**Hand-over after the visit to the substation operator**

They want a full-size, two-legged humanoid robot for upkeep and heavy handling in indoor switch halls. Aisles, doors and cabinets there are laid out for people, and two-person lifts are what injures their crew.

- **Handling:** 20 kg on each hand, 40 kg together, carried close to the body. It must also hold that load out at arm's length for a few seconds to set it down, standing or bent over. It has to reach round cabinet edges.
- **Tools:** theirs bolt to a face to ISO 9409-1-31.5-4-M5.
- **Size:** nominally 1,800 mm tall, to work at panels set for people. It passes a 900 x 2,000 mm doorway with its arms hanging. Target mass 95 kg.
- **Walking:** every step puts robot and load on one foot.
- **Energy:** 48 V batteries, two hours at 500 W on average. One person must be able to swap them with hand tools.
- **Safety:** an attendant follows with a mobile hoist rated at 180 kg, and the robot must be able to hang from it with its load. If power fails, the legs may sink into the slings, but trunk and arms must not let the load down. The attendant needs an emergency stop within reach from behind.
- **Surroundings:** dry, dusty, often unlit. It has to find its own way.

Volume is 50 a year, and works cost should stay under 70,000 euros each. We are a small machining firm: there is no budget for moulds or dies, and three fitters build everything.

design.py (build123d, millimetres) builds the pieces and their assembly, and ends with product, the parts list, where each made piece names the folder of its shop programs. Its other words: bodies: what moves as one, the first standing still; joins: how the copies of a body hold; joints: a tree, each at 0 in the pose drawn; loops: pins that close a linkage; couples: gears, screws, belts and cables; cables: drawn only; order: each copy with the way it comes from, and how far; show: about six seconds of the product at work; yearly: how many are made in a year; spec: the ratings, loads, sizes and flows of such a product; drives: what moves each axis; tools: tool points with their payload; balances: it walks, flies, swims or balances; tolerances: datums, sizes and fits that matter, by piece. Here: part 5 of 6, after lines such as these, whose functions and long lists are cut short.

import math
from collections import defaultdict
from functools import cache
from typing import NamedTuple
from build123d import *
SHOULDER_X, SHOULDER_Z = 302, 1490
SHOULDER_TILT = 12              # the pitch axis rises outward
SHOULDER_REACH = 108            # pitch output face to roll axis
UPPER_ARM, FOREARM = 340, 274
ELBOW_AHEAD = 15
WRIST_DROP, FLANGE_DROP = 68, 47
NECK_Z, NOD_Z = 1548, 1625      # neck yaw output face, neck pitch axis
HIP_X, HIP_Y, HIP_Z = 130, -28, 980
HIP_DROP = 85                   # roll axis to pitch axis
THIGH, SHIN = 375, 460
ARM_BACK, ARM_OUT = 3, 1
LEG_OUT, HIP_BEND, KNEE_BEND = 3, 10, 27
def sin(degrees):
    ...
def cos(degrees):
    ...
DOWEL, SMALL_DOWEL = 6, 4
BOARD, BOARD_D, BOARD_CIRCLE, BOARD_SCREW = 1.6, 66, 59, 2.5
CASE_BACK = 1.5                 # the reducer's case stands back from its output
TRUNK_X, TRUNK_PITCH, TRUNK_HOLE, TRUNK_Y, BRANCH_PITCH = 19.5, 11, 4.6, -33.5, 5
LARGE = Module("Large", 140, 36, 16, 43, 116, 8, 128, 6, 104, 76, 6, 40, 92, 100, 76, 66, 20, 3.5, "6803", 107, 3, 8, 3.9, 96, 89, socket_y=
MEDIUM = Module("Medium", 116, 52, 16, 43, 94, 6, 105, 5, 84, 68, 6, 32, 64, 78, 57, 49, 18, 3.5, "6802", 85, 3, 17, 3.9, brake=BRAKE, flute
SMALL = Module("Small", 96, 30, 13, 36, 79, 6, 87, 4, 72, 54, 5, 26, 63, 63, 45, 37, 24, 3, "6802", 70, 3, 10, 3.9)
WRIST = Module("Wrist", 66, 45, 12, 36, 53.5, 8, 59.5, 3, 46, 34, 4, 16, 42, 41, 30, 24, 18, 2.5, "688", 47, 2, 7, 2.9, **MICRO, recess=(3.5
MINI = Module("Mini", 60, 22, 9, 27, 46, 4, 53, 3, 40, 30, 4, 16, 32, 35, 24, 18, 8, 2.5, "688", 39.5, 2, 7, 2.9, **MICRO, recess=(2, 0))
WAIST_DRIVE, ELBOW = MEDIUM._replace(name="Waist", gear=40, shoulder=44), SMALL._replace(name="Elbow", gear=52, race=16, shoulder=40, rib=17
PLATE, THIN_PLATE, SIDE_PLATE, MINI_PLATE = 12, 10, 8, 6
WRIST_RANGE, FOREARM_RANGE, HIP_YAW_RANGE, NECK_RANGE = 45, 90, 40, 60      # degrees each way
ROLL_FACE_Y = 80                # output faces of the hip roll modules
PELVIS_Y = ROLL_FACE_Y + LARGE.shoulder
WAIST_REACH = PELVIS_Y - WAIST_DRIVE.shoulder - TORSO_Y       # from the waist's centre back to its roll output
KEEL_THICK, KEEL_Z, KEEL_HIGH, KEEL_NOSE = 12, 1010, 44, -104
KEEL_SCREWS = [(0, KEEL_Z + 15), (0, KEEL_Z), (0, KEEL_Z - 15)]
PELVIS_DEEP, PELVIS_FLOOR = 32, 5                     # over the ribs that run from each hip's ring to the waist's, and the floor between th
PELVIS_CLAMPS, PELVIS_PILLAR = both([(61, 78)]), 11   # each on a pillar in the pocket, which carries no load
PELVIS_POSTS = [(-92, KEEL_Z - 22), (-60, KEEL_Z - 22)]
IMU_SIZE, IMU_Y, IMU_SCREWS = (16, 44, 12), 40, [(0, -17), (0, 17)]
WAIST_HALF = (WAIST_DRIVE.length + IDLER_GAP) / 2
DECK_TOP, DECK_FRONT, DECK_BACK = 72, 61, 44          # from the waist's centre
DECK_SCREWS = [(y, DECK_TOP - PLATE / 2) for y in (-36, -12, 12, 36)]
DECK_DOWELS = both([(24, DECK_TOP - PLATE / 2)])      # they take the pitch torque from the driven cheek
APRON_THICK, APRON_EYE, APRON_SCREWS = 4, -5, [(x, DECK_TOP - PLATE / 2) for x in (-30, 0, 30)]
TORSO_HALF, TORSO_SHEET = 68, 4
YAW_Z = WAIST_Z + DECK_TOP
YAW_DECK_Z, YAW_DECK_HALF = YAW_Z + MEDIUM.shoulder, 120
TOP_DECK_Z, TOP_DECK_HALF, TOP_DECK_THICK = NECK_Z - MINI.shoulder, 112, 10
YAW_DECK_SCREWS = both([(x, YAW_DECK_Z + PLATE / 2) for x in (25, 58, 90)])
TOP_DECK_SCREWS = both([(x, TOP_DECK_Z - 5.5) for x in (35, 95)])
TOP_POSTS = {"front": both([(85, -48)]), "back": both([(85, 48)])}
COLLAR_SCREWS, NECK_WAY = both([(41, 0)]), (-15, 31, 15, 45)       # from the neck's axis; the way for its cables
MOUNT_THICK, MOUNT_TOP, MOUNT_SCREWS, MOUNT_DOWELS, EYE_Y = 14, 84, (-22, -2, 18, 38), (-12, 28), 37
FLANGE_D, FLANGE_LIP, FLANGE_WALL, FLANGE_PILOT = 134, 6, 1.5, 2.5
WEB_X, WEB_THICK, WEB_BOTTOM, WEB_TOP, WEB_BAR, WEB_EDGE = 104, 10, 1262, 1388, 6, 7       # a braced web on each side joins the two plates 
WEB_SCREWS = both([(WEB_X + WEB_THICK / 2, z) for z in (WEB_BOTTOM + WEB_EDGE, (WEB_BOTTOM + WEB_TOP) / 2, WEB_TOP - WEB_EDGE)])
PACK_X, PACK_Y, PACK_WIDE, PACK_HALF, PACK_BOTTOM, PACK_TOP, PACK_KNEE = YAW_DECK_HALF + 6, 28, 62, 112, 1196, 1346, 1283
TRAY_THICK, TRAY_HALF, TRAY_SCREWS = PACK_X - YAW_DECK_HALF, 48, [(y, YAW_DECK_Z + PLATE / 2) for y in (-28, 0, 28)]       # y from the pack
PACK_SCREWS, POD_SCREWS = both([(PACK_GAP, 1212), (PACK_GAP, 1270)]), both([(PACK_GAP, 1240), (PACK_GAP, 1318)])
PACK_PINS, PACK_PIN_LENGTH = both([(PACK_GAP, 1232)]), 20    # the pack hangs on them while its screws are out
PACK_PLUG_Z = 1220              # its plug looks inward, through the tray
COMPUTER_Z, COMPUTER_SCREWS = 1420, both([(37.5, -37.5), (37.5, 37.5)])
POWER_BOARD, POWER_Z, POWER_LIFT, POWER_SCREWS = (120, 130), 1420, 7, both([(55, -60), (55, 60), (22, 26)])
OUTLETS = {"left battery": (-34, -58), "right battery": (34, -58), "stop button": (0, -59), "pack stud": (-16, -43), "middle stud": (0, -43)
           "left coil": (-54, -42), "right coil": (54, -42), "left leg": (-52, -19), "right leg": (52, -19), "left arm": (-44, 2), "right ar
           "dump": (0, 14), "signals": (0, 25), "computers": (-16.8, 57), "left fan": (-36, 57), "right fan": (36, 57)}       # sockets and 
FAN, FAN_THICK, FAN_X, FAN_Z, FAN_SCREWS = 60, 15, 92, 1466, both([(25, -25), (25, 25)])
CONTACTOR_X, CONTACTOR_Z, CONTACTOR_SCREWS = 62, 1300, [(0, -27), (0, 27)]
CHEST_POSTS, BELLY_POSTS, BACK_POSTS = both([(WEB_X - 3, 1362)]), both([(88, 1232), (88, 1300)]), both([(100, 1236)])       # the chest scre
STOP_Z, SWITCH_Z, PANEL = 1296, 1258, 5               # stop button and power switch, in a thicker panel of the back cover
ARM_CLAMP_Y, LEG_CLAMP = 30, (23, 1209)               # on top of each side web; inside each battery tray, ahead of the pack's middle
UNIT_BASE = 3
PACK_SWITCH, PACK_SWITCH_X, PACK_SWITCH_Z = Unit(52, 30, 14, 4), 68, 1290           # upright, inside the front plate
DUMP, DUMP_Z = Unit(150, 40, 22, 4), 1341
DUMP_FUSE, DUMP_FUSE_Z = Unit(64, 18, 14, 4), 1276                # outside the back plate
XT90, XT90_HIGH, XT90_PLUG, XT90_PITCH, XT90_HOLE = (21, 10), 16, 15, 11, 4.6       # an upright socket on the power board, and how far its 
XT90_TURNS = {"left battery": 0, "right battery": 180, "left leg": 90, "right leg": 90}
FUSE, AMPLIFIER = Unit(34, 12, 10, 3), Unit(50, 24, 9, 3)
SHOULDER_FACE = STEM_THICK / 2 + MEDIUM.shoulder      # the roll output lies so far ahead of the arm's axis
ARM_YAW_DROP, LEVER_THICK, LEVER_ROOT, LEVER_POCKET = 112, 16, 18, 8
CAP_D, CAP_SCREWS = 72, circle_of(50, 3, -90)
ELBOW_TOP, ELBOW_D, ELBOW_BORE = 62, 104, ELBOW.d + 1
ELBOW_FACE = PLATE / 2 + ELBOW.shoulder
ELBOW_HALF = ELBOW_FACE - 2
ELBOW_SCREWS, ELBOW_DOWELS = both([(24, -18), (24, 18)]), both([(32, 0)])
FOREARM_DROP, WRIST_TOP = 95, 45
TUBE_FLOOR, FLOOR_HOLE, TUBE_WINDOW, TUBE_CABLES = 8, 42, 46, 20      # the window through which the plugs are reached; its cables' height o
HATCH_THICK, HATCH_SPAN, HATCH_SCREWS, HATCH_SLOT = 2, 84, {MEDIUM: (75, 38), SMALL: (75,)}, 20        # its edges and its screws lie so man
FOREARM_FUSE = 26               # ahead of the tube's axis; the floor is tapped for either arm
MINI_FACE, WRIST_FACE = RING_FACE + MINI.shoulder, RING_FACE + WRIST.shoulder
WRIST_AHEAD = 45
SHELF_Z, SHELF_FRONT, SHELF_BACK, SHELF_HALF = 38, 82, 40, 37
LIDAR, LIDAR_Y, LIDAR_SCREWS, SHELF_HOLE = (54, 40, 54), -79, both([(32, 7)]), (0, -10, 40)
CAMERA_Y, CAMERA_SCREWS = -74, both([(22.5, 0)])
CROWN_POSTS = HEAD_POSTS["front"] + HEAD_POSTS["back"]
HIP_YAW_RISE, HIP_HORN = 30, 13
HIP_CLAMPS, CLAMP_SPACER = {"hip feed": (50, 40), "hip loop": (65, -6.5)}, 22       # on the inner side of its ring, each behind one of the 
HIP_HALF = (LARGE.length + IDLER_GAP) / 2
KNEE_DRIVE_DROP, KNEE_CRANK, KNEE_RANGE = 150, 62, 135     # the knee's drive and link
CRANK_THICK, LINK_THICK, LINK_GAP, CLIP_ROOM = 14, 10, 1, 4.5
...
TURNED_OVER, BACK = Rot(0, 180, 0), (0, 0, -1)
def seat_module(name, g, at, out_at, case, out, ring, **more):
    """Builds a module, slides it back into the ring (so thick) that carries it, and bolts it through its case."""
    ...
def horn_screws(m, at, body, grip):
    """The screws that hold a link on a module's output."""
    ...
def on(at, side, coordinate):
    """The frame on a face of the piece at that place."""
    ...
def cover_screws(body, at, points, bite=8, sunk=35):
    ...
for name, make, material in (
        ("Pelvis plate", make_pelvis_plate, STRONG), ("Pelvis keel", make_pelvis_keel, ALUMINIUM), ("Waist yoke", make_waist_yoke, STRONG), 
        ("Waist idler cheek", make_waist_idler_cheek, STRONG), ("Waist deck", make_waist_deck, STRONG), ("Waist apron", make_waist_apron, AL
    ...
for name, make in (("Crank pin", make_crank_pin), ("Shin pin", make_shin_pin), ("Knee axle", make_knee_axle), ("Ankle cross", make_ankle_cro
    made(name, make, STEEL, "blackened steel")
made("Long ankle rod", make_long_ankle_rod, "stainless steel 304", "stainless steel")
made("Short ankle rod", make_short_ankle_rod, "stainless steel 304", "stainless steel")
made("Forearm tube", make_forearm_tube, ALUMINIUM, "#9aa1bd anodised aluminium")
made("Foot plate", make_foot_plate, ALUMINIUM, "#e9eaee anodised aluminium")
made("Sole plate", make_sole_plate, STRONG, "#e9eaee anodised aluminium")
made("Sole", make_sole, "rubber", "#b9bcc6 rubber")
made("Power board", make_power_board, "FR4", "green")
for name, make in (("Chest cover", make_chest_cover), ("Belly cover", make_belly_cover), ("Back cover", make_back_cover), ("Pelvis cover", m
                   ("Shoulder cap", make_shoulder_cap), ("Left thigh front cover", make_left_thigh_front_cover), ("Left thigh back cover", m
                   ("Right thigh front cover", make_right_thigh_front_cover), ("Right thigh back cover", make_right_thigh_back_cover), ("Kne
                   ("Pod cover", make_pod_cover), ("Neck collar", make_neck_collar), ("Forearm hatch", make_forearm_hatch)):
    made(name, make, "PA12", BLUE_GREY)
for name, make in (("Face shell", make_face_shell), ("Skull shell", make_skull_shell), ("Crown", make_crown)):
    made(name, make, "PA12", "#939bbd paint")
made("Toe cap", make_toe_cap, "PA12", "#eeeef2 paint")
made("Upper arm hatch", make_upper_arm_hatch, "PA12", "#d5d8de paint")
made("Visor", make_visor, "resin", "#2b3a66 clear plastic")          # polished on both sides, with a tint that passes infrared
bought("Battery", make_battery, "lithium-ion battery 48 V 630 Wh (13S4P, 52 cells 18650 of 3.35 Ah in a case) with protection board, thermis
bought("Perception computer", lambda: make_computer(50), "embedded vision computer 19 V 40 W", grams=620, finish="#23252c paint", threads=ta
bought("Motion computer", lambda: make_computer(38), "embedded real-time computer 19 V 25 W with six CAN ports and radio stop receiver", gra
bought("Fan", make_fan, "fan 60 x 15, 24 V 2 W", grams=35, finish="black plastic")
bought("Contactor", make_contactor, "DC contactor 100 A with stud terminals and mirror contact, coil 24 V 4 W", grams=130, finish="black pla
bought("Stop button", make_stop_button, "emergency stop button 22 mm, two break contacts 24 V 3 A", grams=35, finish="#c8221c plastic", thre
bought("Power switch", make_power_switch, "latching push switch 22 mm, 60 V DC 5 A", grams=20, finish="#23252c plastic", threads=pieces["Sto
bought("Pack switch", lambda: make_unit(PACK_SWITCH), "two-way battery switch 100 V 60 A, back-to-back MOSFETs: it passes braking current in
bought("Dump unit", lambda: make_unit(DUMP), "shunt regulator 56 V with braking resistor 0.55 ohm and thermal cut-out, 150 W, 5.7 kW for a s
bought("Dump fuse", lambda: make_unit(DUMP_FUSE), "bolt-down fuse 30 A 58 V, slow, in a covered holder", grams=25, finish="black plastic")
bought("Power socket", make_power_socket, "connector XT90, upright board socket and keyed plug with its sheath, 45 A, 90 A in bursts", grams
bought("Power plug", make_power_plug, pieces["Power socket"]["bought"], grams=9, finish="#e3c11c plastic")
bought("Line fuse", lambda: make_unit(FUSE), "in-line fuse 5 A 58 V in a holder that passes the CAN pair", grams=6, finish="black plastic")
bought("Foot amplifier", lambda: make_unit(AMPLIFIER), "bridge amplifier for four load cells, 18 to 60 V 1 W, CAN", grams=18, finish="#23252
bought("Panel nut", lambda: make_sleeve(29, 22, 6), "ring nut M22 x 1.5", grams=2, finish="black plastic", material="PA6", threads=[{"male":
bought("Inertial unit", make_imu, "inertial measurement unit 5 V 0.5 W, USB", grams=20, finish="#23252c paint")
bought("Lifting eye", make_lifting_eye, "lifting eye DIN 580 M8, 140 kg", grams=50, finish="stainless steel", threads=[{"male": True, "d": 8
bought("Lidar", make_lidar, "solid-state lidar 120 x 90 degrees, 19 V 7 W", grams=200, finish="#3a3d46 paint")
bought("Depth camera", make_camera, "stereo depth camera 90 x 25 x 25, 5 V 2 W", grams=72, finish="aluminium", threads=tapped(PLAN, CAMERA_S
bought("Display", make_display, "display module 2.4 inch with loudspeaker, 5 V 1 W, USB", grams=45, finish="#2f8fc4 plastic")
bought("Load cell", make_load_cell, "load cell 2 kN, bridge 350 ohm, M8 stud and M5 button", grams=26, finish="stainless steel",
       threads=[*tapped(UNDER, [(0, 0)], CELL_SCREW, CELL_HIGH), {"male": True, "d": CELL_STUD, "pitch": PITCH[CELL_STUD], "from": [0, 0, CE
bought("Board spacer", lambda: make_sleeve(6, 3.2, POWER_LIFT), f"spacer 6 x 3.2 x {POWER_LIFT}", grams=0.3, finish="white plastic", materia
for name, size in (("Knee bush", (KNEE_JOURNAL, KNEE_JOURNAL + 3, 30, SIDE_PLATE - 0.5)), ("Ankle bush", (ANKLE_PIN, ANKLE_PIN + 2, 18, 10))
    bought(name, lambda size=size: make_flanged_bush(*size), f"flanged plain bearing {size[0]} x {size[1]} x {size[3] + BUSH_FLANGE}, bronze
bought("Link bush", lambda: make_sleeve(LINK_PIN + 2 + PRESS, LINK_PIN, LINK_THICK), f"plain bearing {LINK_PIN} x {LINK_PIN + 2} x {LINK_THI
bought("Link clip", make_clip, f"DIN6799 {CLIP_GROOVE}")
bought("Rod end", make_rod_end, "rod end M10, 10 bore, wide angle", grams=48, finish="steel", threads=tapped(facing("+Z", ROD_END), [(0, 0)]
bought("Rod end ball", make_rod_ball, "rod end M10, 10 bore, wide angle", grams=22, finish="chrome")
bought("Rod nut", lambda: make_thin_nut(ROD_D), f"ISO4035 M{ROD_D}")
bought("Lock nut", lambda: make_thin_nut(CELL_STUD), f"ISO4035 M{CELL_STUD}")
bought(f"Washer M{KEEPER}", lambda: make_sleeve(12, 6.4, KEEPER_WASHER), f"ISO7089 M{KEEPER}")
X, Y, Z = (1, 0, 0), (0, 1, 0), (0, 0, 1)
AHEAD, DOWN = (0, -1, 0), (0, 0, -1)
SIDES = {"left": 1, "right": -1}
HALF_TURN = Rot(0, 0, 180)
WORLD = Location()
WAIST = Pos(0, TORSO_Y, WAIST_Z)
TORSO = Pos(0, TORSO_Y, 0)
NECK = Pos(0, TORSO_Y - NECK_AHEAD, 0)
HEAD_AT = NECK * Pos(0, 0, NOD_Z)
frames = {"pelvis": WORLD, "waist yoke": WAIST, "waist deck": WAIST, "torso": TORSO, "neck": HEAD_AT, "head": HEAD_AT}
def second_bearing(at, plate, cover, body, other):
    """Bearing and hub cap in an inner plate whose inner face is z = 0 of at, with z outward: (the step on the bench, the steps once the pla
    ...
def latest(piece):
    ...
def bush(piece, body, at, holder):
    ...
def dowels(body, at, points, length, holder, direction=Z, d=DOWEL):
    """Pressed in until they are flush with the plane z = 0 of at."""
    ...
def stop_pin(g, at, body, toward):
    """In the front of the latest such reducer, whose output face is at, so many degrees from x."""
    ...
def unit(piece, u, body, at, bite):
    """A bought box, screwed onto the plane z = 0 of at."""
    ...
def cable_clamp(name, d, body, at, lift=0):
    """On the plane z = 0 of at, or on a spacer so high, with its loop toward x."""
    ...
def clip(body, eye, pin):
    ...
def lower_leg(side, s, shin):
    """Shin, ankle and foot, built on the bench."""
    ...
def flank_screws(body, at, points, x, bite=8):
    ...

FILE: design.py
def leg(side, s):
    """The steps that build one leg onto the pelvis, and those that cover it."""
    roll_body, yaw_body, body, crank_body, link_body = (f"{side} {n}" for n in ("hip", "hip yoke", "thigh", "knee crank", "knee link"))
    centre = Pos(s * HIP_X, HIP_Y, HIP_Z)
    hip = centre * Rot(0, -s * LEG_OUT, 0)
    pitch = hip * Pos(0, 0, -HIP_DROP)
    thigh = pitch * Rot(-HIP_BEND, 0, 0)
    drive, shin = thigh * Pos(0, 0, -KNEE_DRIVE_DROP), thigh * Pos(0, 0, -THIGH) * Rot(KNEE_BEND, 0, 0)
    frames.update({roll_body: hip, yaw_body: pitch, body: thigh})
    (out, inward), outward, toward = ("+X", "-X")[::s], (s, 0, 0), (-s, 0, 0)
    # Ranges are each axis's own. The controller also keeps the thigh off the hanging hand, the other leg and, from 50 degrees back, the hip roll module
    hinge(f"{side} hip roll", "pelvis", roll_body, centre, (-20, 35), LEG_OUT, (0, -s, 0))
    hinge(f"{side} hip yaw", roll_body, yaw_body, hip, (-HIP_YAW_RANGE, HIP_YAW_RANGE), 0, (0, 0, s))
    hinge(f"{side} hip pitch", yaw_body, body, pitch, (-90, 90), HIP_BEND, (-1, 0, 0))
    hinge(f"{side} knee crank", body, crank_body, drive, direction=X)
    hinge(f"{side} knee", body, f"{side} shin", shin, (0, KNEE_RANGE), KNEE_BEND, X)
    roll_out, yaw_at, yaw_out = on(hip, "-Y", ROLL_FACE_Y - HIP_Y), on(hip, "-Z", HIP_YAW_RISE), on(pitch, "-Z", HIP_DROP + HIP_YAW_RISE)
    steps = seat_module(f"{side} hip roll", HIP_GEAR, on(centre, "-Y", ROLL_FACE_Y - HIP_Y) * Rot(0, 0, 180 + s * 45), roll_out, "pelvis", roll_body, PLATE)
    steps += [step(put("Hip roll bracket", roll_body, hip), roll_out, 15), horn_screws(LARGE, roll_out, roll_body, HIP_HORN)]
    steps += seat_module(f"{side} hip yaw", HIP_YAW_GEAR, yaw_at * Rot(0, 0, 180 + s * 60), yaw_out, roll_body, yaw_body, PLATE)
    steps += [stop_pin(HIP_YAW_GEAR, yaw_at, roll_body, 90 + s * 90), step(put("Hip yaw bracket", yaw_body, pitch * Rot(0, 0, 90 - s * 90)), yaw_out, 10), horn_screws(SMALL, yaw_out, yaw_body, PLATE)]
    pitch_out = on(thigh, out, s * HIP_HALF)
    steps += seat_module(f"{side} hip pitch", HIP_GEAR, on(pitch, out, s * HIP_HALF) * Rot(0, 0, s * 90), pitch_out, yaw_body, body, 12, idler=True)
    idler_cover = latest("Large idler cover")
    for (name, (y, z)), across in zip(HIP_CLAMPS.items(), ((0, 1, -1), DOWN)):
        steps += cable_clamp(f"{side} {name}", TRUNK, yaw_body, pitch * Pos(0, y, z) * facing(inward, -s * HIP_YAW_BRACKET.face, across).location, CLAMP_SPACER)

    # Knee drive: a crank and a link, parallel to the lever on the shin
    lever = drive * Rot(KNEE_BEND - KNEE_RANGE / 2, 0, 0)
    knee_at, knee_out = on(drive, out, s * KNEE_FACE), lever * facing(out, s * KNEE_FACE, Y).location
    eye = knee_out * Pos(KNEE_CRANK, 0, LINK_X - KNEE_FACE)
    link_at = Plane(eye.position, x_dir=way(thigh, *DOWN), z_dir=way(eye)).location
    far_eye = link_at * Pos(THIGH - KNEE_DRIVE_DROP, 0)
    hinge(link_body, crank_body, link_body, eye)
    loops.append({"between": [link_body, f"{side} shin"], "at": point(far_eye), "axis": way(eye)})
    arm, pin, link = put("Knee crank", crank_body, knee_out), put("Crank pin", crank_body, eye), put("Knee link", link_body, link_at)
    joins.append([pin, arm, "press"])
    outer = put("Outer thigh plate", body, thigh * Pos(s * (HIP_HALF + SIDE_PLATE / 2) - SIDE_PLATE / 2, 0, 0))
    inner = put("Inner thigh plate", body, thigh * Pos(-s * (HIP_HALF + SIDE_PLATE / 2) - SIDE_PLATE / 2, 0, 0))
    outside, inside = on(thigh, out, s * (HIP_HALF + SIDE_PLATE)), on(thigh, inward, -s * (HIP_HALF + SIDE_PLATE))
    turned = lambda points, k: [(k * y, z) for y, z in points]
    knee_case, behind = knee_at * Rot(0, 0, s * 90), knee_out * Pos(KNEE_CRANK, 0, CRANK_SCREW_SUNK) * TURNED_OVER
    pinned = [{"put": [arm]}, step(pin, knee_at, 10), screws(crank_body, behind, [(0, 0)], CRANK_SCREW, CRANK_THICK - CRANK_PIN_SUNK - CRANK_SCREW_SUNK, True, CRANK_THREAD - 3, CRANK_SCREW_SUNK)]
    bench = [{"put": [put("Knee ring", body, knee_case * Pos(0, 0, -LARGE.shoulder))]}, *seat_module(crank_body, HIP_GEAR, knee_case, knee_out, body, crank_body, THIN_PLATE, direct=False),
             *group(crank_body, pinned, knee_at, 10), horn_screws(LARGE, knee_out, crank_body, CRANK_THICK - LARGE.out_screw - 0.2),
             *group(link_body, [{"put": [link]}, bush("Link bush", link_body, link_at, link), bush("Link bush", link_body, far_eye, link)], knee_at, 15), clip(crank_body, link_at, pin),
             step(put("Knee spacer", body, drive * Pos(s * (HIP_HALF - KNEE_SPACER / 2) - KNEE_SPACER / 2, 0, 0)), knee_at, 30), step(outer, knee_at, 15),
             screws(body, outside, turned(shifted(KNEE_SCREWS, 0, -KNEE_DRIVE_DROP), s), LARGE.case_screw, SIDE_PLATE + KNEE_SPACER, True),
             dowels(body, outside, turned(shifted(KNEE_DOWELS, 0, -KNEE_DRIVE_DROP), s), KNEE_DOWEL_LENGTH, latest("Knee spacer")),
             bush("Knee bush", body, on(thigh * Pos(0, 0, -THIGH), inward, s * HIP_HALF), outer),
             step([put("Thigh post", body, on(thigh * Pos(0, *p), "+X", -HIP_HALF)) for p in THIGH_POSTS], thigh, 20, toward), screws(body, outside, turned(THIGH_POSTS, s), 8, SIDE_PLATE, True),
             *group(f"{side} lower leg", lower_leg(side, s, shin), thigh, 30, toward),
             clip(f"{side} shin", far_eye, latest("Shin pin"))]
    # Crank and lever are equal and parallel, so the knee has the reducer's own torque and speed
    drives.append({"joint": f"{side} knee", "by": motors[crank_body], "rated": HIP_GEAR.rated, "peak": HIP_GEAR.peak, "speed": HIP_GEAR.speed, "brake": False})
    steps += [*group(f"{side} leg", bench, thigh, 30, outward), horn_screws(LARGE, pitch_out, body, SIDE_PLATE)]
    clamp = cable_clamp(f"{side} thigh", BUS, body, thigh * Pos(0, *THIGH_CLAMP) * facing(out, -s * HIP_HALF, (0, -cos(THIGH_CLAMP_TURN), sin(THIGH_CLAMP_TURN))).location)
    pressing, capping = second_bearing(on(thigh, inward, -s * HIP_HALF), inner, idler_cover, body, yaw_body)
    steps += [*group(f"{side} inner plate", [{"put": [inner]}, pressing, *clamp, bush("Knee bush", body, on(thigh * Pos(0, 0, -THIGH), out, -s * HIP_HALF), inner)], thigh, 30, toward), screws(body, inside, turned(THIGH_POSTS, -s), 8, SIDE_PLATE, True),
              *capping, *cable_clamp(f"{side} knee", TRUNK, body, thigh * Pos(0, *KNEE_CLAMP) * facing(inward, -s * (HIP_HALF + SIDE_PLATE), Z).location)]
    covers = [step(put("Shin cover", f"{side} shin", shin), shin, 130, AHEAD), *flank_screws(f"{side} shin", shin, SHIN_SCREWS, SHIN_HALF), step(put("Kneecap", f"{side} shin", shin), shin, 70, AHEAD), *flank_screws(f"{side} shin", shin, KNEECAP_SCREWS, SHIN_HALF)]
    for half, direction in (("front", AHEAD), ("back", Y)):
        covers += [step(put(f"{side.capitalize()} thigh {half} cover", body, thigh), thigh, 150, direction), *flank_screws(body, thigh, THIGH_SCREWS[half], HIP_HALF + SIDE_PLATE)]
    return steps, [*covers, cover_screws(body, outside, turned([HORN_SCREW], s), 6)]


# ---------------------------------------------------------------- Arms
def pitch_frame(s):
    """x runs outward along the shoulder's pitch axis, from the roll axis."""
    return TORSO * Pos(s * SHOULDER_X, 0, SHOULDER_Z) * Rot(0, -s * SHOULDER_TILT, 0) * Rot(0, 0, 90 - s * 90)


def hatch_steps(side, link, m, length, body, tube):
    grommet = bought(f"{link} grommet", lambda: make_grommet(m, length), "grommet strip for an open slot, cut to length", material="rubber EPDM", finish="black rubber")
    lid, grommet, outward = put(f"{link} hatch", body, tube), put(grommet, body, tube), (-1, 0, 0)
    joins.append([grommet, lid, "glue"])
    return [*group(f"{side} {link.lower()} hatch", [{"put": [lid]}, step(grommet, tube, 10, outward)], tube, 55, outward),
            *(screws(body, tube * plane.location, [(0, 0)], 3, HATCH_THICK - 0.2, True, 3.2) for plane in hatch_planes(m, length, HATCH_THICK - 0.2))]


def arm(side, s):
    """The steps that build one arm onto the torso."""
    bracket_body, lever_body, upper_body, elbow_body, fore_body, wrist_body, tool_body = (f"{side} {n}" for n in ("shoulder", "shoulder lever", "upper arm", "elbow", "forearm", "wrist", "tool flange"))
    axis, out = pitch_frame(s), "+X" if s > 0 else "-X"
    swung = TORSO * Pos(s * SHOULDER_X, 0, SHOULDER_Z) * Rot(0, -s * SHOULDER_TILT, 0) * Rot(ARM_BACK, 0, 0)
    bracket = swung * Plane((0, 0, 0), x_dir=AHEAD, z_dir=(-s, 0, 0)).location
    upper = swung * Rot(0, s * (SHOULDER_TILT - ARM_OUT), 0)
    elbow = upper * Pos(0, -ELBOW_AHEAD, -UPPER_ARM)
    fore = upper * Pos(0, 0, -UPPER_ARM)
    wrist, tool = fore * Pos(0, 0, -FOREARM), fore * Pos(0, 0, -FOREARM - WRIST_DROP)
    flip = Rot(0, 0, 90 - s * 90)
    frames.update({bracket_body: swung, lever_body: upper, upper_body: upper, elbow_body: fore, fore_body: fore, wrist_body: wrist, tool_body: tool})
    hinge(f"{side} shoulder pitch", "torso", bracket_body, axis, (-60, 170), -ARM_BACK, (-s, 0, 0))
    # A hanging hand meets the hip before the inward end of this range, which is for a raised arm
    hinge(f"{side} shoulder roll", bracket_body, lever_body, upper, (-10, 120), ARM_OUT, (0, -s, 0))
    hinge(f"{side} arm yaw", lever_body, upper_body, upper, (-90, 90), 0, (0, 0, s))
    hinge(f"{side} elbow", upper_body, elbow_body, elbow, (0, 125), 0, (-1, 0, 0))
    hinge(f"{side} forearm roll", elbow_body, fore_body, fore, (-FOREARM_RANGE, FOREARM_RANGE), 0, (0, 0, s))
    hinge(f"{side} wrist pitch", fore_body, wrist_body, wrist, (-WRIST_RANGE, WRIST_RANGE), 0, (-1, 0, 0))
    hinge(f"{side} wrist roll", wrist_body, tool_body, tool, (-WRIST_RANGE, WRIST_RANGE), 0, (0, -s, 0))
    pitch_at, pitch_out = on(axis, "+X", -SHOULDER_REACH), on(bracket, "-Z", SHOULDER_REACH)
    guard = pitch_at * Pos(0, 0, -CASE_BACK)
    steps = seat_module(f"{side} shoulder pitch", ARM_GEAR, pitch_at, pitch_out, "torso", bracket_body, 12)
    steps += [step(put("Shoulder flange", "torso", guard), guard, 50), screws("torso", guard * Pos(0, 0, FLANGE_LIP), face_points(MEDIUM), MEDIUM.case_screw, FLANGE_LIP, True),
              step(put("Shoulder bracket", bracket_body, bracket), pitch_out, 15), horn_screws(MEDIUM, pitch_out, bracket_body, PLATE)]
    roll_out = on(upper, "-Y", -SHOULDER_FACE)
    steps += seat_module(f"{side} shoulder roll", ARM_GEAR, on(bracket, "+X", SHOULDER_FACE), roll_out, bracket_body, lever_body, PLATE)

    yaw, tube = on(upper, "+Z", -ARM_YAW_DROP), upper * Pos(0, 0, -ARM_YAW_DROP - MEDIUM.shoulder)
    floor = tube * Pos(0, 0, TUBE_FLOOR - UPPER_TUBE)
    barrel = put("Elbow barrel", upper_body, elbow)
    bench = [{"put": [barrel]}, dowels(upper_body, floor, ELBOW_DOWELS, 2 * TUBE_FLOOR, barrel), step(put("Upper arm tube", upper_body, tube * flip), upper, 10),
             screws(upper_body, floor, ELBOW_SCREWS, 5, TUBE_FLOOR, bite=8),
             *seat_module(f"{side} arm yaw", ARM_GEAR, yaw * HALF_TURN, yaw, upper_body, lever_body, 9), step(put("Shoulder lever", lever_body, upper), yaw, 10), horn_screws(MEDIUM, yaw, lever_body, THIN_PLATE),
             *hatch_steps(side, "Upper arm", MEDIUM, UPPER_TUBE, upper_body, tube * flip)]
    steps += [*group(f"{side} upper arm", bench, roll_out, 15), horn_screws(MEDIUM, roll_out, lever_body, LEVER_THICK - MEDIUM.out_screw)]
    elbow_at, inner_end = on(elbow, out, s * ELBOW_FACE), elbow * facing("-X" if s > 0 else "+X", -s * ELBOW_HALF, AHEAD).location
    steps += [*seat_module(f"{side} elbow", ELBOW_GEAR, elbow_at, elbow_at, upper_body, elbow_body, PLATE), step(put("Elbow cap", upper_body, inner_end), inner_end, 45),
              *(screws(upper_body, inner_end * plane.location, [(0, 0)], 3, (ELBOW_D - ELBOW_BORE) / 2, True, 4.5) for plane in elbow_cap_planes())]

    roll_at, tube = on(fore, "+Z", -FOREARM_DROP), fore * Pos(0, 0, -FOREARM_DROP - SMALL.shoulder)
    roll_out = roll_at * Rot(0, 0, 90)
    bench = [{"put": [put("Forearm tube", fore_body, tube * flip)]}, *unit("Line fuse", FUSE, fore_body, tube * Pos(0, -FOREARM_FUSE, TUBE_FLOOR - FORE_TUBE), 5),
             step(put("Wrist bracket", fore_body, wrist * flip), wrist, 10, DOWN), horn_screws(WRIST_FOOT, on(wrist, "-Z", WRIST_TOP), fore_body, SIDE_PLATE),
             *seat_module(f"{side} forearm roll", SMALL_GEAR, roll_at * HALF_TURN, roll_out, fore_body, elbow_body, 7), stop_pin(SMALL_GEAR, roll_at, fore_body, 90 + s * 90),
             step(put(f"{side.capitalize()} elbow lever", elbow_body, elbow), roll_at, 10), horn_screws(SMALL, roll_out, elbow_body, SIDE_PLATE), *hatch_steps(side, "Forearm", SMALL, FORE_TUBE, fore_body, tube * flip)]
    steps += [*group(f"{side} forearm", bench, elbow_at, 15), horn_screws(ELBOW, elbow_at, elbow_body, THIN_PLATE - ELBOW.out_screw)]
    pitch_at, roll_at = on(wrist, out, s * WRIST_FACE), on(tool, "-Y", -WRIST_AHEAD)
    for joint, at, case, link, piece, place in (("pitch", pitch_at, fore_body, wrist_body, f"{side.capitalize()} wrist lever", wrist), ("roll", roll_at, wrist_body, tool_body, "Tool flange", tool)):
        steps += [*seat_module(f"{side} wrist {joint}", WRIST_GEAR, at, at, case, link, SIDE_PLATE), stop_pin(WRIST_GEAR, at, case, 90), step(put(piece, link, place), at, 10), horn_screws(WRIST, at, link, SIDE_PLATE)]
    cap = on(upper, "-Y", CAP_THICK + 1 - SHOULDER_FRONT)
    covers = [step(put("Shoulder cover", lever_body, upper), cap, 45), step(put("Shoulder cap", lever_body, cap), cap, 10), screws(lever_body, cap * Pos(0, 0, CAP_THICK), CAP_SCREWS, 4, SHOULDER_FRONT - 1 - SHOULDER_FACE - LEVER_THICK, True)]
    return steps, covers


# ---------------------------------------------------------------- Pelvis, waist, torso and head
def pelvis():
    keel_top = Pos(0, IMU_Y, KEEL_Z + KEEL_HIGH / 2)
    clips = [s for side, (x, z) in zip(SIDES, PELVIS_CLAMPS) for s in cable_clamp(f"{side} pelvis", TRUNK, "pelvis", Pos(x, 0, HIP_Z + z) * facing("+Y", PELVIS_Y + PELVIS_DEEP, (x, 0, 0)).location)]
    return [{"put": [put("Pelvis plate", "pelvis", Pos(0, PELVIS_Y, HIP_Z))]}, *clips, step(put("Pelvis keel", "pelvis", WORLD), WORLD, 10, AHEAD), screws("pelvis", on(WORLD, "+Y", PELVIS_Y + PLATE), KEEL_SCREWS, 6, PLATE),
            step(put("Inertial unit", "pelvis", keel_top), WORLD, 10), screws("pelvis", keel_top * Pos(0, 0, IMU_SIZE[2]), IMU_SCREWS, 3, IMU_SIZE[2])]

def torso_frame():
    """Built on the bench, from the yaw deck up."""
    yaw = on(TORSO, "-Z", YAW_Z)
    steps = [{"put": [put("Yaw deck", "torso", TORSO)]}, *seat_module("waist yaw", ARM_GEAR, yaw * HALF_TURN, yaw, "torso", "waist deck", PLATE),
             step(put("Waist deck", "waist deck", WAIST), yaw, 10), horn_screws(MEDIUM, yaw, "waist deck", PLATE - MEDIUM.out_screw)]
    front, back = on(TORSO, "-Y", -TORSO_HALF), on(TORSO, "+Y", TORSO_HALF)
    plates = []
    for name, computer, at in (("Back plate", "Motion computer", back), ("Front plate", "Perception computer", front)):
        bench = [{"put": [put(name, "torso", at)]}, step(put(computer, "torso", at * Pos(0, COMPUTER_Z) * TURNED_OVER), at, 10, BACK), screws("torso", at * Pos(0, COMPUTER_Z, TORSO_SHEET), COMPUTER_SCREWS, 4, TORSO_SHEET, True, 6)]
        if name == "Front plate":
            inside = on(TORSO, "+Y", -TORSO_HALF)
            bench += [s for x in (PACK_SWITCH_X, -PACK_SWITCH_X) for s in unit("Pack switch", PACK_SWITCH, "torso", inside * Pos(x, PACK_SWITCH_Z) * Rot(0, 0, 90), 5)] + unit("Dump unit", DUMP, "torso", inside * Pos(0, DUMP_Z), 5)
        plates.append(group(name.lower(), bench, at, 80))
    fixing = lambda at, points: screws("torso", at * Pos(0, 0, TORSO_SHEET), points, 5, TORSO_SHEET, True)
    mounts = [put("Shoulder mount", "torso", pitch_frame(s) * Pos(-MOUNT_FACE, 0, 0)) for s in (1, -1)]
    pinning = lambda at, holders: [dowels("torso", at * Pos(0, 0, TORSO_SHEET), MOUNT_PINS[k::2], MOUNT_PIN_LENGTH, mount, d=SMALL_DOWEL) for k, mount in enumerate(holders)]
    webs = []
    for side, s in SIDES.items():
        web = TORSO * Pos(s * (WEB_X + WEB_THICK / 2), 0, 0)
        webs += group(f"{side} web", [{"put": [put("Side web", "torso", web)]}, *cable_clamp(f"{side} arm", BUS, "torso", web * Pos(0, ARM_CLAMP_Y, WEB_TOP) * Rot(0, 0, 90))], TORSO, 10, AHEAD)
    steps += [*plates[0], fixing(back, YAW_DECK_SCREWS), *webs, fixing(back, WEB_SCREWS), step(mounts, TORSO, 10, AHEAD), *pinning(back, mounts[::-1]), fixing(back, MOUNT_HOLES),
              step(put("Top deck", "torso", TORSO), TORSO, 10, AHEAD), fixing(back, TOP_DECK_SCREWS), *plates[1], *pinning(front, mounts), fixing(front, YAW_DECK_SCREWS + WEB_SCREWS + MOUNT_HOLES + TOP_DECK_SCREWS)]
    outside = back * Pos(0, 0, TORSO_SHEET)
    board = outside * Pos(0, POWER_Z, POWER_LIFT)
    bench = [{"put": [put("Power board", "torso", board)]}]
    for name, turn in XT90_TURNS.items():
        bench += [step([put(half, "torso", board * Pos(*OUTLETS[name], BOARD) * Rot(0, 0, turn)) for half in ("Power socket", "Power plug")], back, 10)]
        joins.append([latest("Power socket"), latest("Power board"), "solder"])
    steps += [step([put("Board spacer", "torso", outside * Pos(x, POWER_Z + z)) for x, z in POWER_SCREWS], back, 10), *group("power board", bench, back, 10), screws("torso", board * Pos(0, 0, BOARD), POWER_SCREWS, 3, POWER_LIFT + BOARD, bite=4),
              *unit("Dump fuse", DUMP_FUSE, "torso", outside * Pos(0, DUMP_FUSE_Z), 5)]
    for s in (1, -1):
        fan, contactor = outside * Pos(s * FAN_X, FAN_Z), outside * Pos(s * CONTACTOR_X, CONTACTOR_Z)
        steps += [step(put("Fan", "torso", fan), back, 10), screws("torso", fan * Pos(0, 0, FAN_THICK), FAN_SCREWS, 4, FAN_THICK, True, 5), step(put("Contactor", "torso", contactor), back, 10), screws("torso", contactor * Pos(0, 0, 4), CONTACTOR_SCREWS, 4, 4, True, 4)]
    return steps


def waist():
    # The ends of this range need the arms lifted clear of the thighs
    hinge("waist roll", "pelvis", "waist yoke", WAIST, (-15, 15), 0, Y)
    hinge("waist pitch", "waist yoke", "waist deck", WAIST, (-10, 40), 0, X)
    hinge("waist yaw", "waist deck", "torso", WAIST, (-45, 45), 0, Z)
    yoke = WAIST * Rot(-90, 0, 0)
    roll, pitch = on(WAIST, "-Y", WAIST_REACH), on(WAIST, "+X", WAIST_HALF)
    bench = [{"put": [put("Waist yoke", "waist yoke", yoke)]}, dowels("waist yoke", roll * Pos(0, 0, PLATE), dowel_points(MEDIUM), WAIST_DOWEL_LENGTH, latest("Waist yoke"), BACK)]
    steps = [*seat_module("waist roll", WAIST_GEAR, roll, roll, "pelvis", "waist yoke", PLATE), *group("waist yoke", bench, roll, 15), horn_screws(MEDIUM, roll, "waist yoke", PLATE),
             *seat_module("waist pitch", WAIST_GEAR, on(yoke, "+X", WAIST_HALF) * HALF_TURN, pitch, "waist yoke", "waist deck", PLATE, idler=True)]
    cheek, idler = put("Waist cheek", "waist deck", WAIST * Pos(WAIST_HALF, 0, 0)), put("Waist idler cheek", "waist deck", WAIST * Pos(-WAIST_HALF - SIDE_PLATE, 0, 0))
    apron = on(WAIST, "-Y", -DECK_FRONT)
    # All four dowels are pressed into the loose cheek; the deck is let down beside it and slides onto its two
    pinned = [{"put": [cheek]}, dowels("waist deck", pitch * Pos(0, 0, SIDE_PLATE), dowel_points(MEDIUM) + DECK_DOWELS, WAIST_DOWEL_LENGTH, cheek)]
    pressing, capping = second_bearing(on(WAIST, "-X", -WAIST_HALF), idler, latest("Medium idler cover"), "waist deck", "waist yoke")
    fixing = lambda side, s: screws("waist deck", on(WAIST, side, s * (WAIST_HALF + SIDE_PLATE)), DECK_SCREWS, 6, SIDE_PLATE, True, 8)
    steps += [*group("waist cheek", pinned, pitch, 15), horn_screws(MEDIUM, pitch, "waist deck", SIDE_PLATE),
              {"group": "torso frame", "steps": torso_frame()}, {"put": ["@torso frame"], "path": [[-DOWEL_DEEP, 0, 0], [0, 0, 30]]}, fixing("+X", 1),
              # The pitch module's plugs are mated before the idler cheek covers them
              *group("waist idler cheek", [{"put": [idler]}, pressing], pitch, 15, BACK), fixing("-X", -1), *capping,
              step(put("Waist apron", "waist deck", apron), apron, 10), screws("waist deck", apron * Pos(0, 0, APRON_THICK), APRON_SCREWS, 4, APRON_THICK, True)]
    return steps


def head():
    hinge("neck yaw", "torso", "neck", HEAD_AT, (-NECK_RANGE, NECK_RANGE), 0, Z)
    hinge("neck pitch", "neck", "head", HEAD_AT, (-20, 35), 0, X)
    yaw, pitch, deck = on(NECK, "+Z", NECK_Z), on(HEAD_AT, "+X", MINI_FACE), on(NECK, "+Z", TOP_DECK_Z)
    steps = [*seat_module("neck yaw", NECK_GEAR, yaw * HALF_TURN, yaw, "torso", "neck", 8), stop_pin(NECK_GEAR, yaw, "torso", -90), step(put("Neck collar", "torso", deck), deck, 40), cover_screws("torso", deck, COLLAR_SCREWS),
             step(put("Neck post", "neck", HEAD_AT * Rot(180, 0, 0)), yaw, 60), horn_screws(MINI, yaw, "neck", MINI_PLATE), *seat_module("neck pitch", NECK_GEAR, pitch, pitch, "neck", "head", MINI_PLATE)]
    shelf, under = on(HEAD_AT, "+Z", SHELF_Z + MINI_PLATE), on(HEAD_AT, "-Z", SHELF_Z)
    bench = [{"put": [put("Head frame", "head", HEAD_AT)]}, step(put("Depth camera", "head", HEAD_AT * Pos(0, CAMERA_Y, SHELF_Z)), under, 10), screws("head", shelf * Pos(0, CAMERA_Y, -2), CAMERA_SCREWS, 3, MINI_PLATE - 2, True, 4, 2)]
    steps += [*group("head frame", bench, pitch, 10), horn_screws(MINI, pitch, "head", MINI_PLATE)]
    face, visor, display = (put(p, "head", HEAD_AT) for p in ("Face shell", "Visor", "Display"))
    joins.extend([[visor, face, "glue"], [display, visor, "glue"]])
    steps += [*group("face", [{"put": [face]}, step(visor, HEAD_AT, 40, AHEAD), step(display, HEAD_AT, 25, AHEAD)], HEAD_AT, 100, AHEAD),
              step(put("Lidar", "head", shelf * Pos(0, LIDAR_Y)), shelf, 90), screws("head", shelf * Pos(0, LIDAR_Y, UNIT_BASE), LIDAR_SCREWS, 3, UNIT_BASE, True, 5, 80),
              step(put("Skull shell", "head", HEAD_AT), HEAD_AT, 100, Y), step(put("Crown", "head", HEAD_AT), HEAD_AT, 100), screws("head", on(HEAD_AT, "+Z", LUG_TOP + POST_GRIP), CROWN_POSTS, 4, 2 * POST_GRIP, True, MINI_PLATE, 115)]
    return steps


def torso_fittings():
    steps = [step(put("Lifting eye", "torso", at), at, 15) for s in (1, -1) for y in (-EYE_Y, EYE_Y) for at in [pitch_frame(s) * Pos(-MOUNT_FACE - MOUNT_THICK / 2, y, MOUNT_TOP)]]
    for side, s in SIDES.items():
        at = TORSO * Pos(0, PACK_Y) * Rot(0, 0, 90 - s * 90)
        tray, pack = on(at, "+X", YAW_DECK_HALF), on(at, "+X", PACK_X + PACK_WIDE)
        clamp = at * Pos(0, -s * LEG_CLAMP[0], LEG_CLAMP[1]) * facing("-X", YAW_DECK_HALF, (0, -s, 0)).location
        bench = [{"put": [put("Battery tray", "torso", at * Pos(YAW_DECK_HALF, 0, 0))]}, *cable_clamp(f"{side} leg", TRUNK, "torso", clamp)]
        steps += [*group(f"{side} tray", bench, tray, 25), screws("torso", tray * Pos(0, 0, TRAY_THICK - 4), TRAY_SCREWS, 4, TRAY_THICK - 4),
                  dowels("torso", tray * Pos(0, 0, PACK_PIN_LENGTH), PACK_PINS, PACK_PIN_LENGTH, latest("Battery tray")),
                  step(put("Battery", "torso", at), tray, 20), screws("torso", on(at, "+X", PACK_X + 10), PACK_SCREWS, 5, 10, bite=TRAY_THICK, sunk=PACK_WIDE),
                  step(put("Pod cover", "torso", at), tray, 70), screws("torso", pack * Pos(0, 0, WALL + 1), POD_SCREWS, 4, WALL + 1, True)]
    return steps


def body_covers():
    front, back, top = on(TORSO, "-Y", -OUTSIDE), on(TORSO, "+Y", OUTSIDE), on(TORSO, "+Z", TOP_DECK_Z)
    panel = [{"put": [put("Back cover", "torso", TORSO)]}]
    for name, z in (("Stop button", STOP_Z), ("Power switch", SWITCH_Z)):
        panel += [step(put(name, "torso", on(TORSO, "+Y", BACK_DEEP) * Pos(0, z)), back, 35), step(put("Panel nut", "torso", on(TORSO, "-Y", BACK_DEEP - PANEL) * Pos(0, z)), back, 35, BACK)]
    return [step(put("Belly cover", "torso", TORSO), front, 40), cover_screws("torso", front, BELLY_POSTS, 4), step(put("Chest cover", "torso", TORSO), front, 130), cover_screws("torso", front, CHEST_POSTS, 4),
            *group("back cover", panel, back, 130), cover_screws("torso", back, BACK_POSTS, 4), cover_screws("torso", top, TOP_POSTS["front"] + TOP_POSTS["back"]),
            step(put("Pelvis cover", "pelvis", WORLD), WORLD, 100, AHEAD), cover_screws("pelvis", on(WORLD, "-Z", KEEL_Z - KEEL_HIGH / 2), [(0, y) for y, _ in PELVIS_POSTS])]


order, trunk = pelvis(), waist()
legs = [leg(side, s) for side, s in SIDES.items()]
order += trunk + legs[0][0] + legs[1][0] + torso_fittings()
arms = [arm(side, s) for side, s in SIDES.items()]
order += arms[0][0] + arms[1][0] + head() + body_covers() + [s for limb in legs + arms for s in limb[1]]


# ================================================================ Harness: one chain of power and CAN for each limb, from module to module
def plug(name, k, angled=False, lean=0):
    """The end of a cable in a module's socket to one side (1, -1) or in a large module's branch (0), heading away from it; lean is the slant of its boot."""
    body, at, m = sockets[name]
    wide, deep, high = socket_size(m)
    if m is LARGE:
        return [body, point(at, k * TRUNK_X, -deep / 2, high / 2), way(at, lean, -1, 0)]
    return [body, point(at, k * wide / 4, -deep / 2, high - BUS / 2), way(at, 0, -1, lean)] if angled else [body, point(at, k * wide / 4, 0, high), way(at)]


def via(body, x, y, z, heading=None):
    """A point of a cable's way, in the frame of its link."""
    return [body, point(frames[body], x, y, z), way(frames[body], *heading) if heading else None]


def clamped(name, heading):
    """Both ends of a cable clamp's loop, which the cable passes with about that heading in the standing robot."""
    body, at = clamps[name]
    k = 1 if Vector(way(at, *Y)).dot(Vector(heading)) > 0 else -1
    return [[body, point(at, 0, end * k * CLAMP_WIDE / 2), way(at, 0, k, 0)] for end in (-1, 1)]


def cable(d, *through):
    """Both ends head away from their terminals; points between take the heading of their neighbours."""
    through[-1][2] = [-c for c in through[-1][2]]
    for before, here, after in zip(through, through[1:], through[2:]):
        here[2] = here[2] or xyz(((Vector(here[1]) - Vector(before[1])).normalized() + (Vector(after[1]) - Vector(here[1])).normalized()).normalized())
    cables.append({"d": d, "finish": "black rubber", "through": list(through)})


BOARD_Y = OUTSIDE + POWER_LIFT + BOARD


def outlet(name):
    """The start of a cable at the power board, which is seen from behind: on top of an XT90 plug, or straight through a smaller one."""
    x, z = OUTLETS[name]
    heights = [XT90_HIGH + XT90_PLUG] if name in XT90_TURNS else [0, {"dump": 26, "left arm": 18, "right arm": 18, "waist": 18, "neck": 18}.get(name, 10)]
    return [via("torso", -x, BOARD_Y + high, POWER_Z + z, Y) for high in heights]


def arm_harness(side, s):
    def at(link, x, y, z, heading=None):
        return via(f"{side} {link}" if link else "torso", s * x, y, z, heading and (s * heading[0], *heading[1:]))

    def end(joint, k):
        return plug(f"{side} {joint}", k)

    fuse = TUBE_FLOOR + WRIST_TOP - FOREARM
    cable(BUS, *outlet(f"{side} arm"), at("", 65, 128, 1414), at("", 99, 113, 1401), at("", 90, 69, 1395), at("", 62, 34, 1400), at("", 65, 15, 1412), end("shoulder pitch", -s))
    cable(BUS, end("shoulder pitch", s), at("", 59, -6, 1408), at("", 53, 9, 1389), at("", 65, 28, 1381), *clamped(f"{side} arm", (s, 0, 0)), at("", 151, 42, 1387), at("", 189, 47, 1385), at("shoulder", -52, 87, -64), at("shoulder", -14, 104, -35), at("shoulder", 11, 95, -6), end("shoulder roll", -s))
    cable(BUS, end("shoulder roll", s), at("shoulder", 49, 104, 10), at("shoulder", 95, 84, -4), at("shoulder lever", 82, 50, -72), at("upper arm", 34, 72, -135), at("upper arm", -46, 75, -184), at("upper arm", -87, 35, -225), at("upper arm", -67, 5, -253),
          at("upper arm", -23, 13, -257), end("arm yaw", -s))
    cable(BUS, end("arm yaw", s), at("upper arm", -8, 12, -258), at("upper arm", -56, -5, -264), at("upper arm", -95, -10, -289), at("upper arm", -107, -9, -337), end("elbow", -s))
    cable(BUS, end("elbow", s), at("upper arm", -102, -28, -373), at("elbow", -105, -65, -87), at("forearm", -57, -71, -125), at("forearm", -65, -54, -168), at("forearm", -80, -20, -186), at("forearm", -72, -3, -195), at("forearm", -33, 8, -215), at("forearm", -15, 17, -208), end("forearm roll", -s))
    cable(BUS, end("forearm roll", s), at("forearm", 7, 10, -209), at("forearm", FUSE.length / 5, FUSE.wide / 2 - FOREARM_FUSE, fuse + 6.5, Y))
    cable(SLIM, at("forearm", -FUSE.length / 5, FUSE.wide / 2 - FOREARM_FUSE, fuse + 6.5, Y), at("forearm", -15, -5, -214), at("forearm", -47, -1, -215), at("forearm", -79, 2, -235), at("forearm", -81, 4, -268), end("wrist pitch", -s))
    cable(SLIM, end("wrist pitch", s), at("forearm", -79, -14, -297), at("wrist", -68, -26, -68), at("wrist", -47, 8, -110), at("wrist", -23, 66, -103), at("wrist", -9, 69, -84), end("wrist roll", s))


def leg_harness(side, s):
    def at(link, x, y, z, heading=None):
        return via(link if link in ("torso", "pelvis") else f"{side} {link}", s * x, y, z, heading and (s * heading[0], *heading[1:]))

    def end(joint, k, angled=True, lean=0):
        return plug(f"{side} {joint}", k, angled, lean)

    # The trunk feeds the three large drives; hip yaw and ankles hang on fused branches
    # Between two clamps a free loop crosses the waist (380 long), hip pitch (390) and the knee (260); it bends no tighter than 3.5 diameters within their ranges
    cable(TRUNK, *outlet(f"{side} leg"), at("torso", 57, 137, 1393), at("torso", 68, 149, 1375), at("torso", 84, 143, 1350), at("torso", 93, 119, 1338), at("torso", 82, 47, 1353), at("torso", 80, 19, 1332), at("torso", 83, 1, 1278), at("torso", 88, -2, 1261), at("torso", 108, -7, 1234), *clamped(f"{side} leg", DOWN),
          at("pelvis", 140, 1, 1144), at("pelvis", 152, 58, 1134), at("pelvis", 126, 154, 1170), at("pelvis", 83, 181, 1127), *clamped(f"{side} pelvis", DOWN), at("pelvis", 73, 166, 1017), end("hip roll", -s))
    cable(BUS, end("hip roll", 0), at("pelvis", 82, 176, 1037), at("pelvis", 94, 188, 1071), at("pelvis", 118, 162, 1099), at("hip", 5, 112, 125), at("hip", 8, 60, 151), at("hip", 12, 28, 148), end("hip yaw", s, False))
    cable(TRUNK, end("hip roll", s), at("pelvis", 99, 163, 1063), at("pelvis", 124, 152, 1094), at("pelvis", 188, 106, 1087), at("hip", 70, 89, 44), at("hip", 46, 80, 14), at("hip yoke", 2, 81, 74), at("hip yoke", -28, 76, 52), *clamped(f"{side} hip feed", DOWN), end("hip pitch", -s, lean=-s))
    cable(TRUNK, end("hip pitch", s), *clamped(f"{side} hip loop", Y), at("hip yoke", -22, 157, -26), at("hip yoke", -3, 204, -80), at("thigh", -24, 204, -110), at("thigh", -55, 143, -132), clamped(f"{side} knee", AHEAD)[0], end("knee crank", -s))
    cable(BUS, end("knee crank", 0, lean=s), at("thigh", -63, 66, -168, (3, 4, -5)), at("thigh", -50, 69, -187, (5, -3, -7)), at("thigh", -43, 52, -203, (0, -8, -3)), *clamped(f"{side} thigh", DOWN),
          at("thigh", -30, -6, -254), at("thigh", -1, -13, -297), at("thigh", 0, 7, -343), at("shin", -28, 40, -24), *clamped(f"{side} shin", DOWN), at("shin", -44, 41, -93), end("upper ankle crank", -s))
    cable(BUS, end("upper ankle crank", s), at("shin", -42, 53, -118), at("shin", -17, 73, -150), at("shin", 7, 79, -201), at("shin", 36, 67, -236), end("lower ankle crank", s))
    fuse = lambda k: at("shin", SHIN_WEB / 2 + FUSE.high, SHIN_FUSE[0] + k * (FUSE.length / 2 - 2 * FUSE.screw - 3), SHIN_FUSE[1], X)
    cable(BUS, end("lower ankle crank", -s), at("shin", 49, 30, -261), at("shin", 46, 28, -283), at("shin", 33, 12, -301), fuse(1))
    cable(SLIM, fuse(-1), at("shin", 34, 2, -319), at("shin", 30, 25, -360), at("shin", 29, 39, -410), at("foot", 36, 24, -18), at("foot", 31, 6, -51), at("foot", AMPLIFIER.wide / 2, 0, FOOT_TOP + 6, X))
    for x, y in CELL_POINTS:
        k, u = math.copysign(1, x), math.copysign(1, y)
        cable(LEAD, at("foot", x, y, FOOT_TOP + STUD_TOP - CELL_PROUD - FOOT_PLATE, Z), at("foot", x - 2 * k, y - 10 * u, FOOT_TOP + 16, (-k, -4 * u, 0)), at("foot", 21 * k, y - 40 * u, FOOT_TOP + 5, (0, -u, 0)),
              at("foot", 21 * k, 21 * u, FOOT_TOP + 6, (0, -u, 0)), at("foot", k * AMPLIFIER.wide / 2, 12 * u, FOOT_TOP + 6, (k, 0, 0)))


def trunk_harness():
    def at(x, y, z, heading=None):
        return via("torso", x, y, z, heading)

    # Waist
    cable(BUS, *outlet("waist"), at(36, 134, 1422), at(19, 141, 1372), at(14, 99, 1340), at(5, 59, 1348), at(6, 39, 1347), at(7, 25, 1337), plug("waist yaw", -1))
    cable(BUS, plug("waist yaw", 1), at(-26, 9, 1360), at(-57, -14, 1348), at(-60, -19, 1281), at(-74, -9, 1241), at(-94, 29, 1205), via("waist yoke", -89, 72, 40), via("waist yoke", -70, 75, 19), via("waist yoke", -55, 59, 8), plug("waist pitch", -1, True, 0.3))
    cable(BUS, plug("waist pitch", 1, True, 0.3), via("waist yoke", -53, 51, -10), via("pelvis", -64, 85, 1116), via("pelvis", -74, 128, 1119), via("pelvis", -65, 200, 1129), via("pelvis", -29, 216, 1120), plug("waist roll", 1))
    # The inertial unit has its 5 V from the motion computer
    cable(SIGNAL, at(30, 40, COMPUTER_Z - 55, DOWN), at(44, 19, 1323), at(58, -11, 1283), at(69, -16, 1243), at(88, 14, 1196), via("pelvis", 98, 72, 1163), via("pelvis", 77, 62, 1105), via("pelvis", 56, 65, 1069), via("pelvis", 14, 93, 1042),
          via("pelvis", 0, IMU_Y + IMU_SIZE[1] / 2, KEEL_Z + KEEL_HIGH / 2 + 6, Y))
    # Batteries, contactors, dump unit, stop button, power switch, fans and computers
    fuse = lambda k: at(k * DUMP_FUSE.length / 4, OUTSIDE + DUMP_FUSE.high, DUMP_FUSE_Z, Y)
    cable(BUS, *outlet("dump"), at(-4, 134, 1418), at(-9, 142, 1370), at(-9, 125, 1318), at(-14, 107, 1285), fuse(-1))
    cable(BUS, fuse(1), at(12, 113, 1294), at(8, 106, 1326), at(12, 58, 1334), at(24, 15, 1334), at(12, -16, 1339), at(0, DUMP.high - TORSO_HALF, DUMP_Z, Y))
    for side, s in SIDES.items():
        switch = lambda k: at(s * PACK_SWITCH_X, PACK_SWITCH.high - TORSO_HALF, PACK_SWITCH_Z + 10 * k, Y)
        pack = [at(s * (PACK_X - out), PACK_Y, PACK_PLUG_Z, (-s, 0, 0)) for out in (0, XT90_PLUG)]
        cable(TRUNK, *pack, at(s * 97, 27, 1223), at(s * 85, 24, 1232), at(s * 71, 12, 1257), at(s * 70, -13, 1276), switch(-1))
        cable(TRUNK, *outlet(f"{side} battery"), at(s * 32, 134, 1354), at(s * 28, 146, 1333), at(s * 24, 140, 1303), at(s * 24, 115, 1287), at(s * 29, 59, 1302), at(s * 50, 20, 1304), at(s * 68, -12, 1303), switch(1))
        stud = lambda k: at(s * (CONTACTOR_X + 9 * k), OUTSIDE + 39, CONTACTOR_Z + 4, Z)
        cable(BUS, *outlet("pack stud" if s > 0 else "bus stud"), at(s * 25, 112, 1377), at(s * 56, 124, 1368), at(s * 73, 122, 1338), stud(1))
        cable(BUS, *outlet("middle stud"), at(s * 7, 110, 1373), at(s * 29, 124, 1351), at(s * 50, 115, 1322), stud(-1))
        cable(SLIM, *outlet(f"{side} coil"), at(s * 57, 108, 1365), at(s * 61, 101, 1339), at(s * CONTACTOR_X, OUTSIDE + 22, CONTACTOR_Z + 19, Z))
        cable(SIGNAL, *outlet(f"{side} fan"), at(s * 29, 117, 1486), at(s * 36, 106, 1509), at(s * (FAN_X - FAN / 2), 84, FAN_Z + 16, (-s, 0, 0)))
    cable(SLIM, *outlet("stop button"), at(-1, 111, 1342), at(-1, 108, 1313), at(0, 115, 1301), at(0, BACK_DEEP - 28, STOP_Z, AHEAD))
    cable(SLIM, *outlet("power switch"), at(44, 109, 1375), at(53, 97, 1338), at(38, 91, 1300), at(28, 100, 1268), at(8, 113, 1259), at(0, BACK_DEEP - 28, SWITCH_Z, AHEAD))
    cable(SLIM, *outlet("computers"), at(18, 110, 1494), at(20, 95, 1514), at(18, 68, 1497), at(17, 50, COMPUTER_Z + 55, Z))
    cable(BUS, *outlet("signals"), at(0, 118, 1464), at(3, 110, 1496), at(4, 67, 1500), at(4, 57, 1496), at(4, 49, 1487), at(4, 46, COMPUTER_Z + 55, Z))
    cable(SLIM, at(40, 50, COMPUTER_Z + 55, Z), at(41, 36, 1496), at(41, -26, 1496), at(40, -40, COMPUTER_Z + 55, Z))
    # Neck and head
    cable(SLIM, *outlet("neck"), at(-35, 120, 1459), at(-23, 103, 1488), at(-18, 69, 1498), at(-16, 35, 1485), at(-12, 17, 1464), at(-7, 3, 1465), plug("neck yaw", -1))
    cable(SLIM, plug("neck yaw", 1), at(2, 5, 1464), at(-3, 22, 1466), at(-10, 30, 1491), at(-10, 27, 1525), via("neck", -21, 29, -49), via("neck", -53, 15, -30), via("neck", -50, 7, -13), plug("neck pitch", -1))
    cable(SLIM, at(-40, -40, COMPUTER_Z + 55, Z), at(-39, -25, 1495), at(-21, 14, 1493), at(-4, 27, 1508), at(4, 28, 1536), via("neck", 1, 38, -40), via("head", -23, 43, 9), via("head", -43, 20, 46), via("head", -15, -25, 66), via("head", 0, LIDAR_Y + LIDAR[1] / 2, SHELF_Z + 30, Y))
    cable(SLIM, at(20, -40, COMPUTER_Z + 55, Z), at(27, -25, 1496), at(22, 13, 1495), at(13, 26, 1508), at(8, 26, 1537), via("neck", 19, 29, -45), via("head", 48, 4, -19), via("head", 40, -36, 18), via("head", 30, CAMERA_Y + 12.5, SHELF_Z - 14, Y))
    cable(SIGNAL, at(-20, -40, COMPUTER_Z + 55, Z), at(-26, -26, 1495), at(-20, 10, 1498), at(-8, 23, 1510), at(-3, 24, 1536), via("neck", -17, 27, -52), via("head", -52, 2, -30), via("head", -51, -26, -15), via("head", -34, -54, -9), via("head", -16, -86, DISPLAY_Z, Y))


for side, s in SIDES.items():
    arm_harness(side, s)
    leg_harness(side, s)
trunk_harness()


def pose(legs=(0, 0), spread=0, arms=0, reach=0, waist=(0, 0, 0), neck=(0, 0), wrist=0):
    move = dict(zip(("waist roll", "waist pitch", "waist yaw", "neck yaw", "neck pitch"), (*waist, *neck)))
    for side, bend in zip(("left", "right"), legs):
        knee = 1.3 * bend
        move |= {f"{side} hip pitch": bend, f"{side} knee": knee, f"{side} ankle pitch": round(knee - bend, 1), f"{side} hip roll": spread, f"{side} ankle roll": -spread, f"{side} hip yaw": spread,
                 f"{side} shoulder pitch": reach, f"{side} shoulder roll": 12 * arms, f"{side} arm yaw": -15 * arms, f"{side} elbow": 85 * arms, f"{side} forearm roll": 60 * arms, f"{side} wrist pitch": wrist, f"{side} wrist roll": wrist / 2}
    return move


show = [{"move": pose(legs=(40, 0), arms=0.2, reach=10, waist=(4, 0, 8), neck=(25, 0)), "seconds": 0.9},
        {"move": pose(legs=(0, 40), arms=0.2, reach=10, waist=(-4, 0, -8), neck=(-25, 0)), "seconds": 0.9},
        {"move": pose(legs=(40, 40), spread=5, arms=0.5, reach=40, waist=(0, 24, 0), neck=(0, 12), wrist=25), "seconds": 1.3},
        {"move": pose(arms=1, wrist=-10), "seconds": 1.2},
        {"move": pose(arms=1, waist=(0, 0, 35), neck=(25, 5), wrist=-10), "seconds": 1},
        {"move": pose(), "seconds": 1.1}]


def close_holes(face, points, zone):
    """The dowel holes between the torso plates and the shoulder mounts, each by a point on its axis; the face that seats and the first two holes are the datums."""
    return {"datums": [xyz(p) for p in (face, *points[:2])], "features": [{"at": xyz(p), "size": "H7", "position": zone} for p in points]}

def copies(name):
    piece = shapes[name]()
    return [place * piece for place in places[name]]


if __name__ == "__main__":
    assembly = Compound(children=[
        *copies("Ankle bush"),  # Ankle bush
        *copies("Ankle crank"),  # Ankle crank
        *copies("Ankle cross"),  # Ankle cross
        *copies("Ankle cycloid discs"),  # Ankle cycloid discs
        *copies("Ankle eccentric"),  # Ankle eccentric
        *copies("Ankle lip seal"),  # Ankle lip seal
        *copies("Ankle output bearing inner ring"),  # Ankle output bearing inner ring
        *copies("Ankle output bearing outer ring"),  # Ankle output bearing outer ring
        *copies("Ankle pin"),  # Ankle pin
        *copies("Ankle pin ring"),  # Ankle pin ring
        *copies("Ankle stud"),  # Ankle stud
        *copies("Back cover"),  # Back cover
        *copies("Back plate"),  # Back plate
